# Conical rock pick for 30 mm round-shank holders

**Who needs it, and why**
- Crews who run rock augers and cutting drums replace worn picks by the dozen.
- Too many picks are scrapped because cuttings wash away the nose and the point drops out, still sharp.
- We need a replaceable conical pick whose point wears out before the nose that holds it.

**Must fit**
- Welded holder: through bore 30.2 to 30.5 mm, 85 mm long, mouth chamfered 2 mm. The shank stays inside it.
- Holder face: 60 mm across. Nothing on the pick may be wider. Average pressure at full thrust: 50 MPa at most.
- The usual split spring band: 26 mm wide, 1.5 mm thick, 31 to 33 mm across when free. End float 1 to 3 mm.

**Targets**
- Point 60 to 80 mm ahead of the holder face, with at least 8 mm of hard point ahead of the nose.
- Mass 1.2 kg at most.
- Turns freely by hand through 360 degrees, under 2 N m, so that it wears evenly.
- Goes in with a soft hammer and comes out with a drift from behind.

**Loads**
- Peaks at the point, without yield: 40 kN along the axis, 15 kN across it.
- Repeated side force: up to 8 kN.
- Cuttings rub any one spot on the nose with up to 3 kN.

**Environment**
- Outdoors, wet and full of grit, −30 to 200 °C.

**Business**
- 100,000 a year. This is a cheap consumable, so cost matters greatly.
- Made by our rock-tool works, which can give each piece only one hardening step.

## Design

## What the rock does to the pick

Three loads set the design.

- **Thrust, 40 kN.** It runs from the point through the head and a flange into the holder face.
- **Side force, 15 kN.** It bends the shank where it enters the holder.
- **Rubbing, 3 kN.** It wears the nose away from around the point.

The point must be far harder than rock, so it is tungsten carbide, a coarse mining grade with about 10% cobalt. The rest must survive blows, so it is alloy steel 42CrMo4. At 200 °C in wet grit, adhesive is a poor way to join them. I braze.

## Guarding the nose

| Option | Result |
|---|---|
| Bare steel nose | Cheapest, but leaves the fault in the brief |
| Point as wide as the 25.5 mm nose | (25.5/16)² = 2.5 times the carbide of a 16 mm point: about 150 g against 60 g |
| Carbide ring round the nose | Steel shrinks about 6 × 10⁻⁶ per °C more than carbide. Over 870 °C and 25.5 mm that is 0.13 mm, which pulls the joint open |
| Separate carbide strips in slots | About 30 g in all, on top of the 60 g point. **Chosen** |

Eight strips, 4.8 mm wide, leave about 7 mm of steel between them at mid-length. Twelve would leave at most 1.6 mm between slots at the nose. The teeth stand 0.9 to 1 mm proud, so they meet the cuttings first.

Each slot is open at the nose and closed at the rear, so rubbing pushes the strip against solid steel. All eight are skewed 10° the same way, so that sliding cuttings tend to turn the pick.

## Socket and slots share one wall

The tip is 16 mm across, in a socket 17 mm deep, and stands 9 mm proud. With the load taken by the wall alone, side pressure at the mouth is F/L × (4 + 6a/L), where a is 9.3 mm and L, between the chamfers, is 15.6 mm. That gives about 7,300 N/mm, or 455 MPa over 16 mm. An 8 mm socket would nearly quadruple it.

Thrust presses the flat of the tip's base, 13.6 mm across, with 40,000/145 = 275 MPa.

The slots cut into the same nose. Their floors tilt 2° relative to the teeth, so the strips are thinner toward the point. This leaves 2.0 mm of steel at the chamfered socket mouth and about 2.4 mm just below it. Without the tilt, the mouth would have about 1.6 mm.

## A head that is light but seats well

A 51 mm flange with a 0.6 mm edge radius bears on a ring from 34.5 to 49.8 mm across, allowing for the widest bore and its chamfer. That is 1,013 mm², or 39 MPa. A 45 mm flange would give 70 MPa and fail.

Carrying 51 mm straight up to the nose would add about 350 g and break the mass limit. The head therefore flares in to 46 mm and runs as a slightly crowned cone to 25.5 mm. The point stands 71.5 mm ahead of the seat. At 80 mm, the root stress would be about 12% higher.

## A shank made to turn, not jam

- **Bearing:** 30 h11, leaving 0.2 to 0.63 mm in the bore. It occupies the front 40 mm of a 75 mm shank.
- **Root:** R2. R3 would foul the holder's 2 mm chamfer and hold the flange off its seat.
- **Groove:** 26 mm across and 28 mm long, for 2 mm of end float. The groove plus two band thicknesses is 29 mm, less than the 29.5 mm tail collar. The collar touches the bore before the band can be nipped.
- **Collar:** 7 mm long with eased edges. Its diagonal is 30.04 mm, so it cannot wedge in a 30.2 mm bore when it enters crooked. At 30 mm across, the diagonal would be 30.5 mm.

The side peak acts 73.5 mm from the start of the root radius: 15,000 × 73.5 / 2,651 = 416 MPa. With an estimated notch factor of 1.9, that is 790 MPa.

## One hardness for two jobs

The head wants to be hard and the shank tough, but only one hardening step is allowed. I choose 42 HRC throughout. This favours the shank, with yield near 1,200 MPa, and leaves the strips to guard the nose.

## Making 100,000 a year

Turning the body from 51 mm bar would take 2.2 kg of steel for a 0.98 kg part. That is about 120 tonnes of chips a year. Cold forging from 31 mm bar takes about 1.1 kg. The head uses about 110 mm of that bar, 3.5 diameters, which is too slender for one blow, so I plan three.

| Piece | Count | Material | Process | What it asks of the shape |
|---|---|---|---|---|
| Body | 1 | Alloy steel 42CrMo4 | Cold forged; shank, seat and socket turned; slots milled; hardened; blasted | Head tapering to the nose; radii at inside corners |
| Tip | 1 | Tungsten carbide | Pressed point down, sintered, tumbled | All shapes along one axis; 0.2 mm lands where punch meets die |
| Wear strip | 8 | Tungsten carbide | Pressed teeth down, sintered, tumbled | Upright sides, sloping facets, same lands |
| Braze fillet | 1 | Brass | Bought ring, ISO 17672 Cu 773, 16 × 1.2 mm | About 60 mm³ of wire for a fillet of about 55 mm³ |

The slots are milled because their skew would lock a forging die. A cutter narrower than 5.04 mm leaves the round rear end.

Every carbide has a nominal braze gap of 0.12 mm. Three pips set it under each piece, and six 0.07 mm ribs keep the tip near the middle of its socket.

## One heat for nine joints

1. Clean and flux the body and carbides.
2. Put a slug of filler in the socket, then the tip, then the ring over it.
3. Lay each strip on filler foil, round end rearward. Bind them with oxidised wire in their notches.
4. Braze upright under gas, at 920 °C or more, with a weight on the tip.
5. Quench from that same heat once the filler has set, then temper near 500 °C.
6. Remove the wire, blast, inspect, gauge the shank and oil.

## Check against the brief

| Target | Verdict |
|---|---|
| Holder and width | Met: 75 mm shank in an 85 mm bore; 51 mm at the widest, against 60 |
| Face pressure, 50 MPa | Met: 39 MPa average |
| End float, 1 to 3 mm | Met: 2 mm |
| Point 60 to 80 mm ahead; 8 mm exposed | Met: 71.5 and 9 mm |
| Mass, 1.2 kg | Met: 1.08 kg |
| Turning, under 2 N m | Met when clean: about 10.6 N × 0.3 × 25 mm = 0.08 N m. To be tested with grit |
| Hammer in, drift out | To be tested; estimated 300 to 800 N to drive in. Try bands of both 31 and 33 mm |
| 40 kN thrust | Met at the socket floor, 275 against 1,200 MPa; the point and the brazed joint are to be tested |
| 15 kN side force | Shank root holds, 790 against 1,200 MPa; the carbide point is to be tested, and the thin socket mouth too, once its wall stress is worked out |
| 8 kN repeated | Root sees about 420 MPa against an estimated limit of 570 when dry; the lower wet limit and the joints to be tested |
| 3 kN rubbing | To be tested; about 42 MPa on a strip's sole, against an estimated 220 MPa for sound braze |
| Nose outlasts point | To be tested, once the holder's angle is known |
| Wet grit, −30 to 200 °C | To be tested; the oil film protects only until use |
| One hardening step | Met: the only quench is from the brazing heat |
| Low cost, 100,000 a year | Not costed; the price, and the time to mill for and load 800,000 strips a year, must be worked out |

Still open before release:

- At 42 HRC, the head is softer than the 45 HRC or more I would like there. If the steel between the strips wears first, they must be wider.
- Pure side blows above about 11 kN, or a lower force when wet, give the root a finite life. The buyer must say how many to expect.
- The nose edge lies about 54° off the axis, seen from the point. In a holder set flatter than that to the cut, the nose rubs unless the rock breaks out wide. I need that angle from the buyer; if it is flatter, the tip must stand further out.
- Nothing centres a strip sideways, so one flank gap can close while the other opens to 0.24 mm at nominal sizes. The strips need side ribs like the tip's, not yet drawn.
- Quenching steel and carbide together risks cracks, so the first batches need sectioning. Any crack calls for a slower quench, and a steel that hardens in it.

design.py (build123d, millimetres) builds the pieces and their assembly, and ends with product, the parts list, where each made piece names the folder of its shop programs. Its other words: bodies: what moves as one, the first standing still; joins: how the copies of a body hold; order: each copy with the way it comes from, and how far; part_of: the larger machine; yearly: how many are made in a year; spec: the ratings, loads, sizes and flows of such a product; tolerances: datums, sizes and fits that matter, by piece.

FILE: design.py
"""Conical rock pick: a cold-forged steel body with a brazed carbide tip and eight carbide wear strips."""
from build123d import *


# Shank: 30 mm round pick shank, for a holder bore of 30.2 to 30.5
SHANK_D, SHANK_L, ROOT_R = 30, 75, 2
TAIL_D, TAIL_L, TAIL_CHAMFER = 29.5, 7, 0.8  # under the shank's size, so that it cannot wedge in the bore
GROOVE_D, GROOVE_L, GROOVE_R = 26, 28, 0.8  # takes a split band 26 x 1.5, 32 across when free, at the machine
CENTRE_D, CENTRE_DEPTH = 4, 3.46  # 60 degree centre hole in the tail

# Head: a flange, a hollow flare and a crowned cone
FLANGE_D, FLANGE_T = 51, 10.5
FLARE_H, FLARE_R = 8, 35
CONE_D, NOSE_D, CROWN_R = 46, 25.5, 500
HEAD_L = 62.5
EDGE_R = 0.6

# Tip
TIP_D, TIP_PROUD = 16, 9
POINT_R, POINT_ARC = 1.2, 40
SHOULDER_D, SHOULDER_H = 13.2, 2.5  # the point's foot, under the braze
TIP_CHAMFER = 1  # leads the tip into its socket
LAND = 0.2  # flat rim on pressed carbide, where the punches meet the die

# Socket
SOCKET_DEPTH, SOCKET_R, SOCKET_CHAMFER = 17, 0.5, 0.3

# Braze
BRAZE_GAP = 0.12  # under and round each carbide
PIP_D, PIP_DRAFT = 1.2, 45  # pips stand each carbide one gap off its floor
TIP_PIPS, TIP_PIP_CIRCLE_D = 3, 10
STRIP_PIPS = ((-7, -1.1), (-7, 1.1), (7, 0))
RIBS, RIB_H, RIB_R = 6, 0.07, 1  # centre the tip in its socket
FILLET_D, FILLET_R = 19, 6  # where the braze runs out on the nose

# Wear strip: x runs from the nose to the rear, and the teeth stand on z = 0
STRIP_L, STRIP_W, STRIP_CORNER_R = 19.5, 4.8, 1
STRIP_T, STRIP_WEDGE = 2.6, 2  # thinner toward the nose, to leave 2 of steel round the socket
SOLE_CHAMFER = 0.25  # clears the radius of the slot floor
TOOTH_H, RIDGE_W, TOOTH_DRAFT = 1, 0.6, 12
NOTCHES = (-0.5, 4.5)
NOTCH_FLOOR, NOTCH_W = 0.4, 2.4
RAMP_L, HIP_L = 4, 2
TOE_L, TOE_DROP = 1.5, 0.6

# Slots, placed by the middle of their strips
SLOTS, SLOT_PHASE = 8, 17  # evenly spaced
SLOT_CIRCLE_D, SLOT_BELOW_NOSE = 30.6, 9.8
SLOT_LEAN, SLOT_SKEW = 14, 10
SLOT_RUNOUT = 5
SLOT_R = 0.5  # round the floor, against quench cracks

SOCKET_D, SLOT_W = TIP_D + 2 * BRAZE_GAP, STRIP_W + 2 * BRAZE_GAP
GROOVE_TOP = TAIL_L + GROOVE_L
FLANGE_TOP = SHANK_L + FLANGE_T
NOSE_Z = SHANK_L + HEAD_L
SOCKET_Z = NOSE_Z - SOCKET_DEPTH
SLOT_FRONT, SLOT_REAR = -STRIP_L / 2 - SLOT_RUNOUT, STRIP_L / 2 + BRAZE_GAP
ON_CONE = Pos(SLOT_CIRCLE_D / 2, 0, NOSE_Z - SLOT_BELOW_NOSE) * Rot(Y=90 - SLOT_LEAN) * Rot(Z=SLOT_SKEW)
STRIP_PLACES = [Rot(Z=SLOT_PHASE + k * 360 / SLOTS) * ON_CONE for k in range(SLOTS)]
STRIP_SOLE = Pos(Z=-STRIP_T) * Rot(Y=STRIP_WEDGE)
SLOT_FLOORS = [place * STRIP_SOLE * Pos(Z=-BRAZE_GAP) for place in STRIP_PLACES]


def corners(sketch, *points):
    return [sketch.vertices().sort_by_distance(point)[0] for point in points]


def body_section():
    """Half section of the turned body: x is the radius, y the height above the tail."""
    centre = [(0, CENTRE_DEPTH), (CENTRE_D / 2, 0)]
    tail, collar = [(TAIL_D / 2, z) for z in (0, TAIL_L)]
    step, root = [(SHANK_D / 2, z) for z in (GROOVE_TOP, SHANK_L)]
    groove = [(GROOVE_D / 2, z) for z in (TAIL_L, GROOVE_TOP)]
    seat, rim = [(FLANGE_D / 2, z) for z in (SHANK_L, FLANGE_TOP)]
    cone, nose = (CONE_D / 2, FLANGE_TOP + FLARE_H), (NOSE_D / 2, NOSE_Z)
    mouth, floor = [(SOCKET_D / 2, z) for z in (NOSE_Z, SOCKET_Z)]
    with BuildSketch() as half:
        with BuildLine():
            Polyline(nose, mouth, floor, (0, SOCKET_Z), *centre, tail, collar, *groove, step, root, seat, rim)
            RadiusArc(rim, cone, FLARE_R)
            RadiusArc(cone, nose, -CROWN_R)
        make_face()
        chamfer(corners(half, tail), TAIL_CHAMFER)
        chamfer(corners(half, mouth), SOCKET_CHAMFER)
        fillet(corners(half, collar, step, seat, nose), EDGE_R)
        fillet(corners(half, *groove), GROOVE_R)
        fillet(corners(half, root), ROOT_R)
        fillet(corners(half, floor), SOCKET_R)
    return half.sketch


def slot():
    """The room for one wear strip, open at the nose and round at the rear."""
    with BuildPart() as room:
        with BuildSketch(), Locations(((SLOT_FRONT + SLOT_REAR) / 2, 0)):
            SlotOverall(SLOT_REAR - SLOT_FRONT, SLOT_W)
        extrude(amount=2 * STRIP_T)
        fillet(room.edges().group_by(Axis.Z)[0], SLOT_R)
    return room.part


def make_body():
    half, room = body_section(), slot()
    with BuildPart() as body:
        with BuildSketch(Plane.XZ):
            add(half)
        revolve(axis=Axis.Z)
        with Locations(*SLOT_FLOORS):
            add(room, mode=Mode.SUBTRACT)
    return body.part


def tip_outline():
    """The tip in plan, with its centring ribs."""
    with BuildSketch() as plan:
        Circle(TIP_D / 2)
        with PolarLocations(TIP_D / 2 + RIB_H - RIB_R, RIBS, start_angle=180 / RIBS):
            Circle(RIB_R)
    return plan.sketch


def make_tip():
    """The tip, with z = 0 level with the nose."""
    plan = tip_outline()
    outer, inner = TIP_D / 2, TIP_D / 2 - LAND
    base = BRAZE_GAP - SOCKET_DEPTH
    with BuildPart() as tip:
        with BuildSketch(Plane.XZ):
            with BuildLine():
                # Buried cylinder with a flat, chamfered base and a tapered shoulder
                side = Polyline((0, TIP_PROUD), (0, base), (inner - TIP_CHAMFER, base), (inner, base + TIP_CHAMFER),
                                (outer, base + TIP_CHAMFER), (outer, 0),
                                (SHOULDER_D / 2, SHOULDER_H), (SHOULDER_D / 2 - LAND, SHOULDER_H))
                # Rounded point on a convex cone
                point = CenterArc((0, TIP_PROUD - POINT_R), POINT_R, 90, -POINT_ARC)
                TangentArc(point @ 1, side @ 1, tangent=point % 1)
            make_face()
        revolve(axis=Axis.Z)
        # Ribs and pips
        extrude(plan, amount=base + TIP_CHAMFER)
        with BuildSketch(Plane(Pos(Z=base) * Rot(X=180))), PolarLocations(TIP_PIP_CIRCLE_D / 2, TIP_PIPS):
            Circle(PIP_D / 2)
        extrude(amount=BRAZE_GAP, taper=PIP_DRAFT)
    return tip.part


def make_braze_fillet():
    """The filler as it freezes between the nose and the tip's shoulder."""
    with BuildPart() as braze:
        with BuildSketch(Plane.XZ):
            with BuildLine():
                wetted = Polyline((SHOULDER_D / 2, SHOULDER_H), (TIP_D / 2, 0), (FILLET_D / 2, 0))
                RadiusArc(wetted @ 1, wetted @ 0, FILLET_R)
            make_face()
        revolve(axis=Axis.Z)
    return braze.part


def strip_outline(inset=0):
    """The wear strip in plan: square at the nose, round at the rear."""
    end, side = STRIP_L / 2 - inset, STRIP_W / 2 - inset
    with BuildSketch() as plan:
        with BuildLine():
            flanks = FilletPolyline((end - side, side), (-end, side), (-end, -side), (end - side, -side),
                                    radius=STRIP_CORNER_R - inset)
            ThreePointArc(flanks @ 1, (end, 0), flanks @ 0)
        make_face()
    return plan.sketch


def make_wear_strip():
    plan, pad = strip_outline(), strip_outline(LAND)
    end, side = STRIP_L / 2, STRIP_W / 2 - LAND
    underside = Plane(STRIP_SOLE * Pos(Z=SOLE_CHAMFER) * Rot(X=180))
    with BuildPart() as strip:
        # Drafted pad inside the land
        extrude(pad, amount=TOOTH_H, taper=TOOTH_DRAFT)
        # Roof, sloping to both sides
        with BuildSketch(Plane.YZ):
            Polygon((-side, 0), (side, 0), (RIDGE_W / 2, TOOTH_H), (-RIDGE_W / 2, TOOTH_H), align=None)
        extrude(amount=end, both=True, mode=Mode.INTERSECT)
        # Two notches and a hip leave three teeth
        with BuildSketch(Plane.XZ):
            Polygon((-end, 0), (end - LAND, 0), (end - HIP_L, TOOTH_H), (-end, TOOTH_H), align=None)
            with Locations(*[(x, 0) for x in NOTCHES]):
                Polygon((-NOTCH_FLOOR / 2, 0), (NOTCH_FLOOR / 2, 0), (NOTCH_W / 2, TOOTH_H), (-NOTCH_W / 2, TOOTH_H),
                        align=None, mode=Mode.SUBTRACT)
        extrude(amount=STRIP_W, both=True, mode=Mode.INTERSECT)
        # Wedge that lies in the slot
        extrude(plan, amount=-2 * STRIP_T)
        split(bisect_by=underside, keep=Keep.BOTTOM)
        # Ramp, whose toe sinks the leading end into the slot's mouth
        with BuildSketch(Plane.XZ):
            Polygon((-end, -TOE_DROP), (TOE_L - end, 0), (TOE_L + LAND - end, 0), (RAMP_L - end, TOOTH_H),
                    (-end, TOOTH_H), align=None)
        extrude(amount=STRIP_W, both=True, mode=Mode.SUBTRACT)
        # Chamfered sole inside the land
        with BuildSketch(underside):
            add(pad)
        extrude(amount=SOLE_CHAMFER, taper=45)
        # Pips
        with BuildSketch(underside.offset(SOLE_CHAMFER)), Locations(*STRIP_PIPS):
            Circle(PIP_D / 2)
        extrude(amount=BRAZE_GAP, taper=PIP_DRAFT)
    return strip.part


if __name__ == "__main__":
    wear_strip = make_wear_strip()
    assembly = Compound(children=[
        Location((0, 0, 0)) * make_body(),  # Body-1
        Location((0, 0, NOSE_Z)) * make_tip(),  # Tip-1
        Location((0, 0, NOSE_Z)) * make_braze_fillet(),  # Braze fillet-1
        *[place * wear_strip for place in STRIP_PLACES],  # Wear strip
    ])

POINT = [0, 0, NOSE_Z + TIP_PROUD]
ON_SHANK = [SHANK_D / 2, 0, (GROOVE_TOP + SHANK_L) / 2]
STRIPS = {f"Wear strip-{k}": Plane(place) for k, place in enumerate(STRIP_PLACES, 1)}

product = {
    "name": "Carbide-tipped conical rock pick with wear strips",
    "yearly": 100000,
    "part_of": "cutting drum or rock auger",
    # The carbide is a coarse mining grade with about 10% cobalt
    "pieces": {
        "Body": {"folder": "body", "material": "alloy steel 42CrMo4", "finish": "oiled steel"},
        "Tip": {"folder": "tip", "material": "tungsten carbide", "finish": "dark grey tungsten carbide"},
        "Wear strip": {"folder": "wear_strip", "material": "tungsten carbide", "finish": "dark grey tungsten carbide"},
        "Braze fillet": {"bought": "copper-zinc brazing ring ISO 17672 Cu 773, 16 x 1.2", "material": "brass", "finish": "brass"},
    },
    # In service the whole pick turns freely in the machine's holder, with 2 of end float
    "bodies": {"pick": ["Body-1", "Tip-1", "Braze fillet-1", *STRIPS]},
    # Copper-zinc braze under flux and gas, all in one furnace heat, from which the body is quenched
    # A slug under the tip and foil under each strip melt and fill the gaps; only the fillet is drawn
    "joins": [[copy, "Body-1", "braze"] for copy in ["Tip-1", "Braze fillet-1", *STRIPS]],
    # The pick is brazed upright, with a weight on the tip and a turn of oxidised wire round the strips' notches
    "order": [
        {"put": ["Body-1"]},
        {"put": ["Tip-1"], "from": [0, 0, 1], "travel": 2 * SOCKET_DEPTH},
        {"put": ["Braze fillet-1"], "from": [0, 0, 1], "travel": 2 * TIP_PROUD},
        *[{"put": [copy], "from": list(face.z_dir), "travel": STRIP_L} for copy, face in STRIPS.items()],
    ],
    "tolerances": {
        "Body": {
            "general": "ISO 2768-mK",
            "datums": [[(SHANK_D + FLANGE_D) / 4, 0, SHANK_L], ON_SHANK],
            "features": [
                {"at": ON_SHANK, "size": "h11", "ra": 3.2},  # as hardened and blasted
                {"at": [TAIL_D / 2, 0, TAIL_L / 2], "size": "js12"},
                {"at": [GROOVE_D / 2, 0, TAIL_L + GROOVE_L / 2], "size": "js12"},
                {"at": [SOCKET_D / 2, 0, NOSE_Z - SOCKET_DEPTH / 2], "size": "JS10", "position": 0.2},
                # The round end of a slot or strip gives its width
                *[{"at": list((floor * Pos(SLOT_REAR, 0, STRIP_T / 2)).position), "size": "JS11"} for floor in SLOT_FLOORS],
            ],
        },
        # The carbides are gauged as sintered
        "Tip": {"features": [{"at": [TIP_D / 2, 0, -SOCKET_DEPTH / 2], "size": "js11"}]},
        "Wear strip": {"features": [{"at": [STRIP_L / 2, 0, -STRIP_T / 2], "size": "js12"}]},
    },
    "spec": {
        "size": [FLANGE_D, FLANGE_D, NOSE_Z + TIP_PROUD],
        "grams": 1080,
        "use": "outdoor, wet",
        "celsius": [-30, 200],
        "mates": [["Body-1", "round pick shank 30"]],
        "loads": [
            {"on": "Tip-1", "newtons": 40000, "way": [0, 0, -1], "at": POINT},
            {"on": "Tip-1", "newtons": 15000, "way": [1, 0, 0], "at": POINT},
            {"on": "Wear strip-1", "newtons": 3000, "way": list(STRIPS["Wear strip-1"].x_dir)},
        ],
    },
}
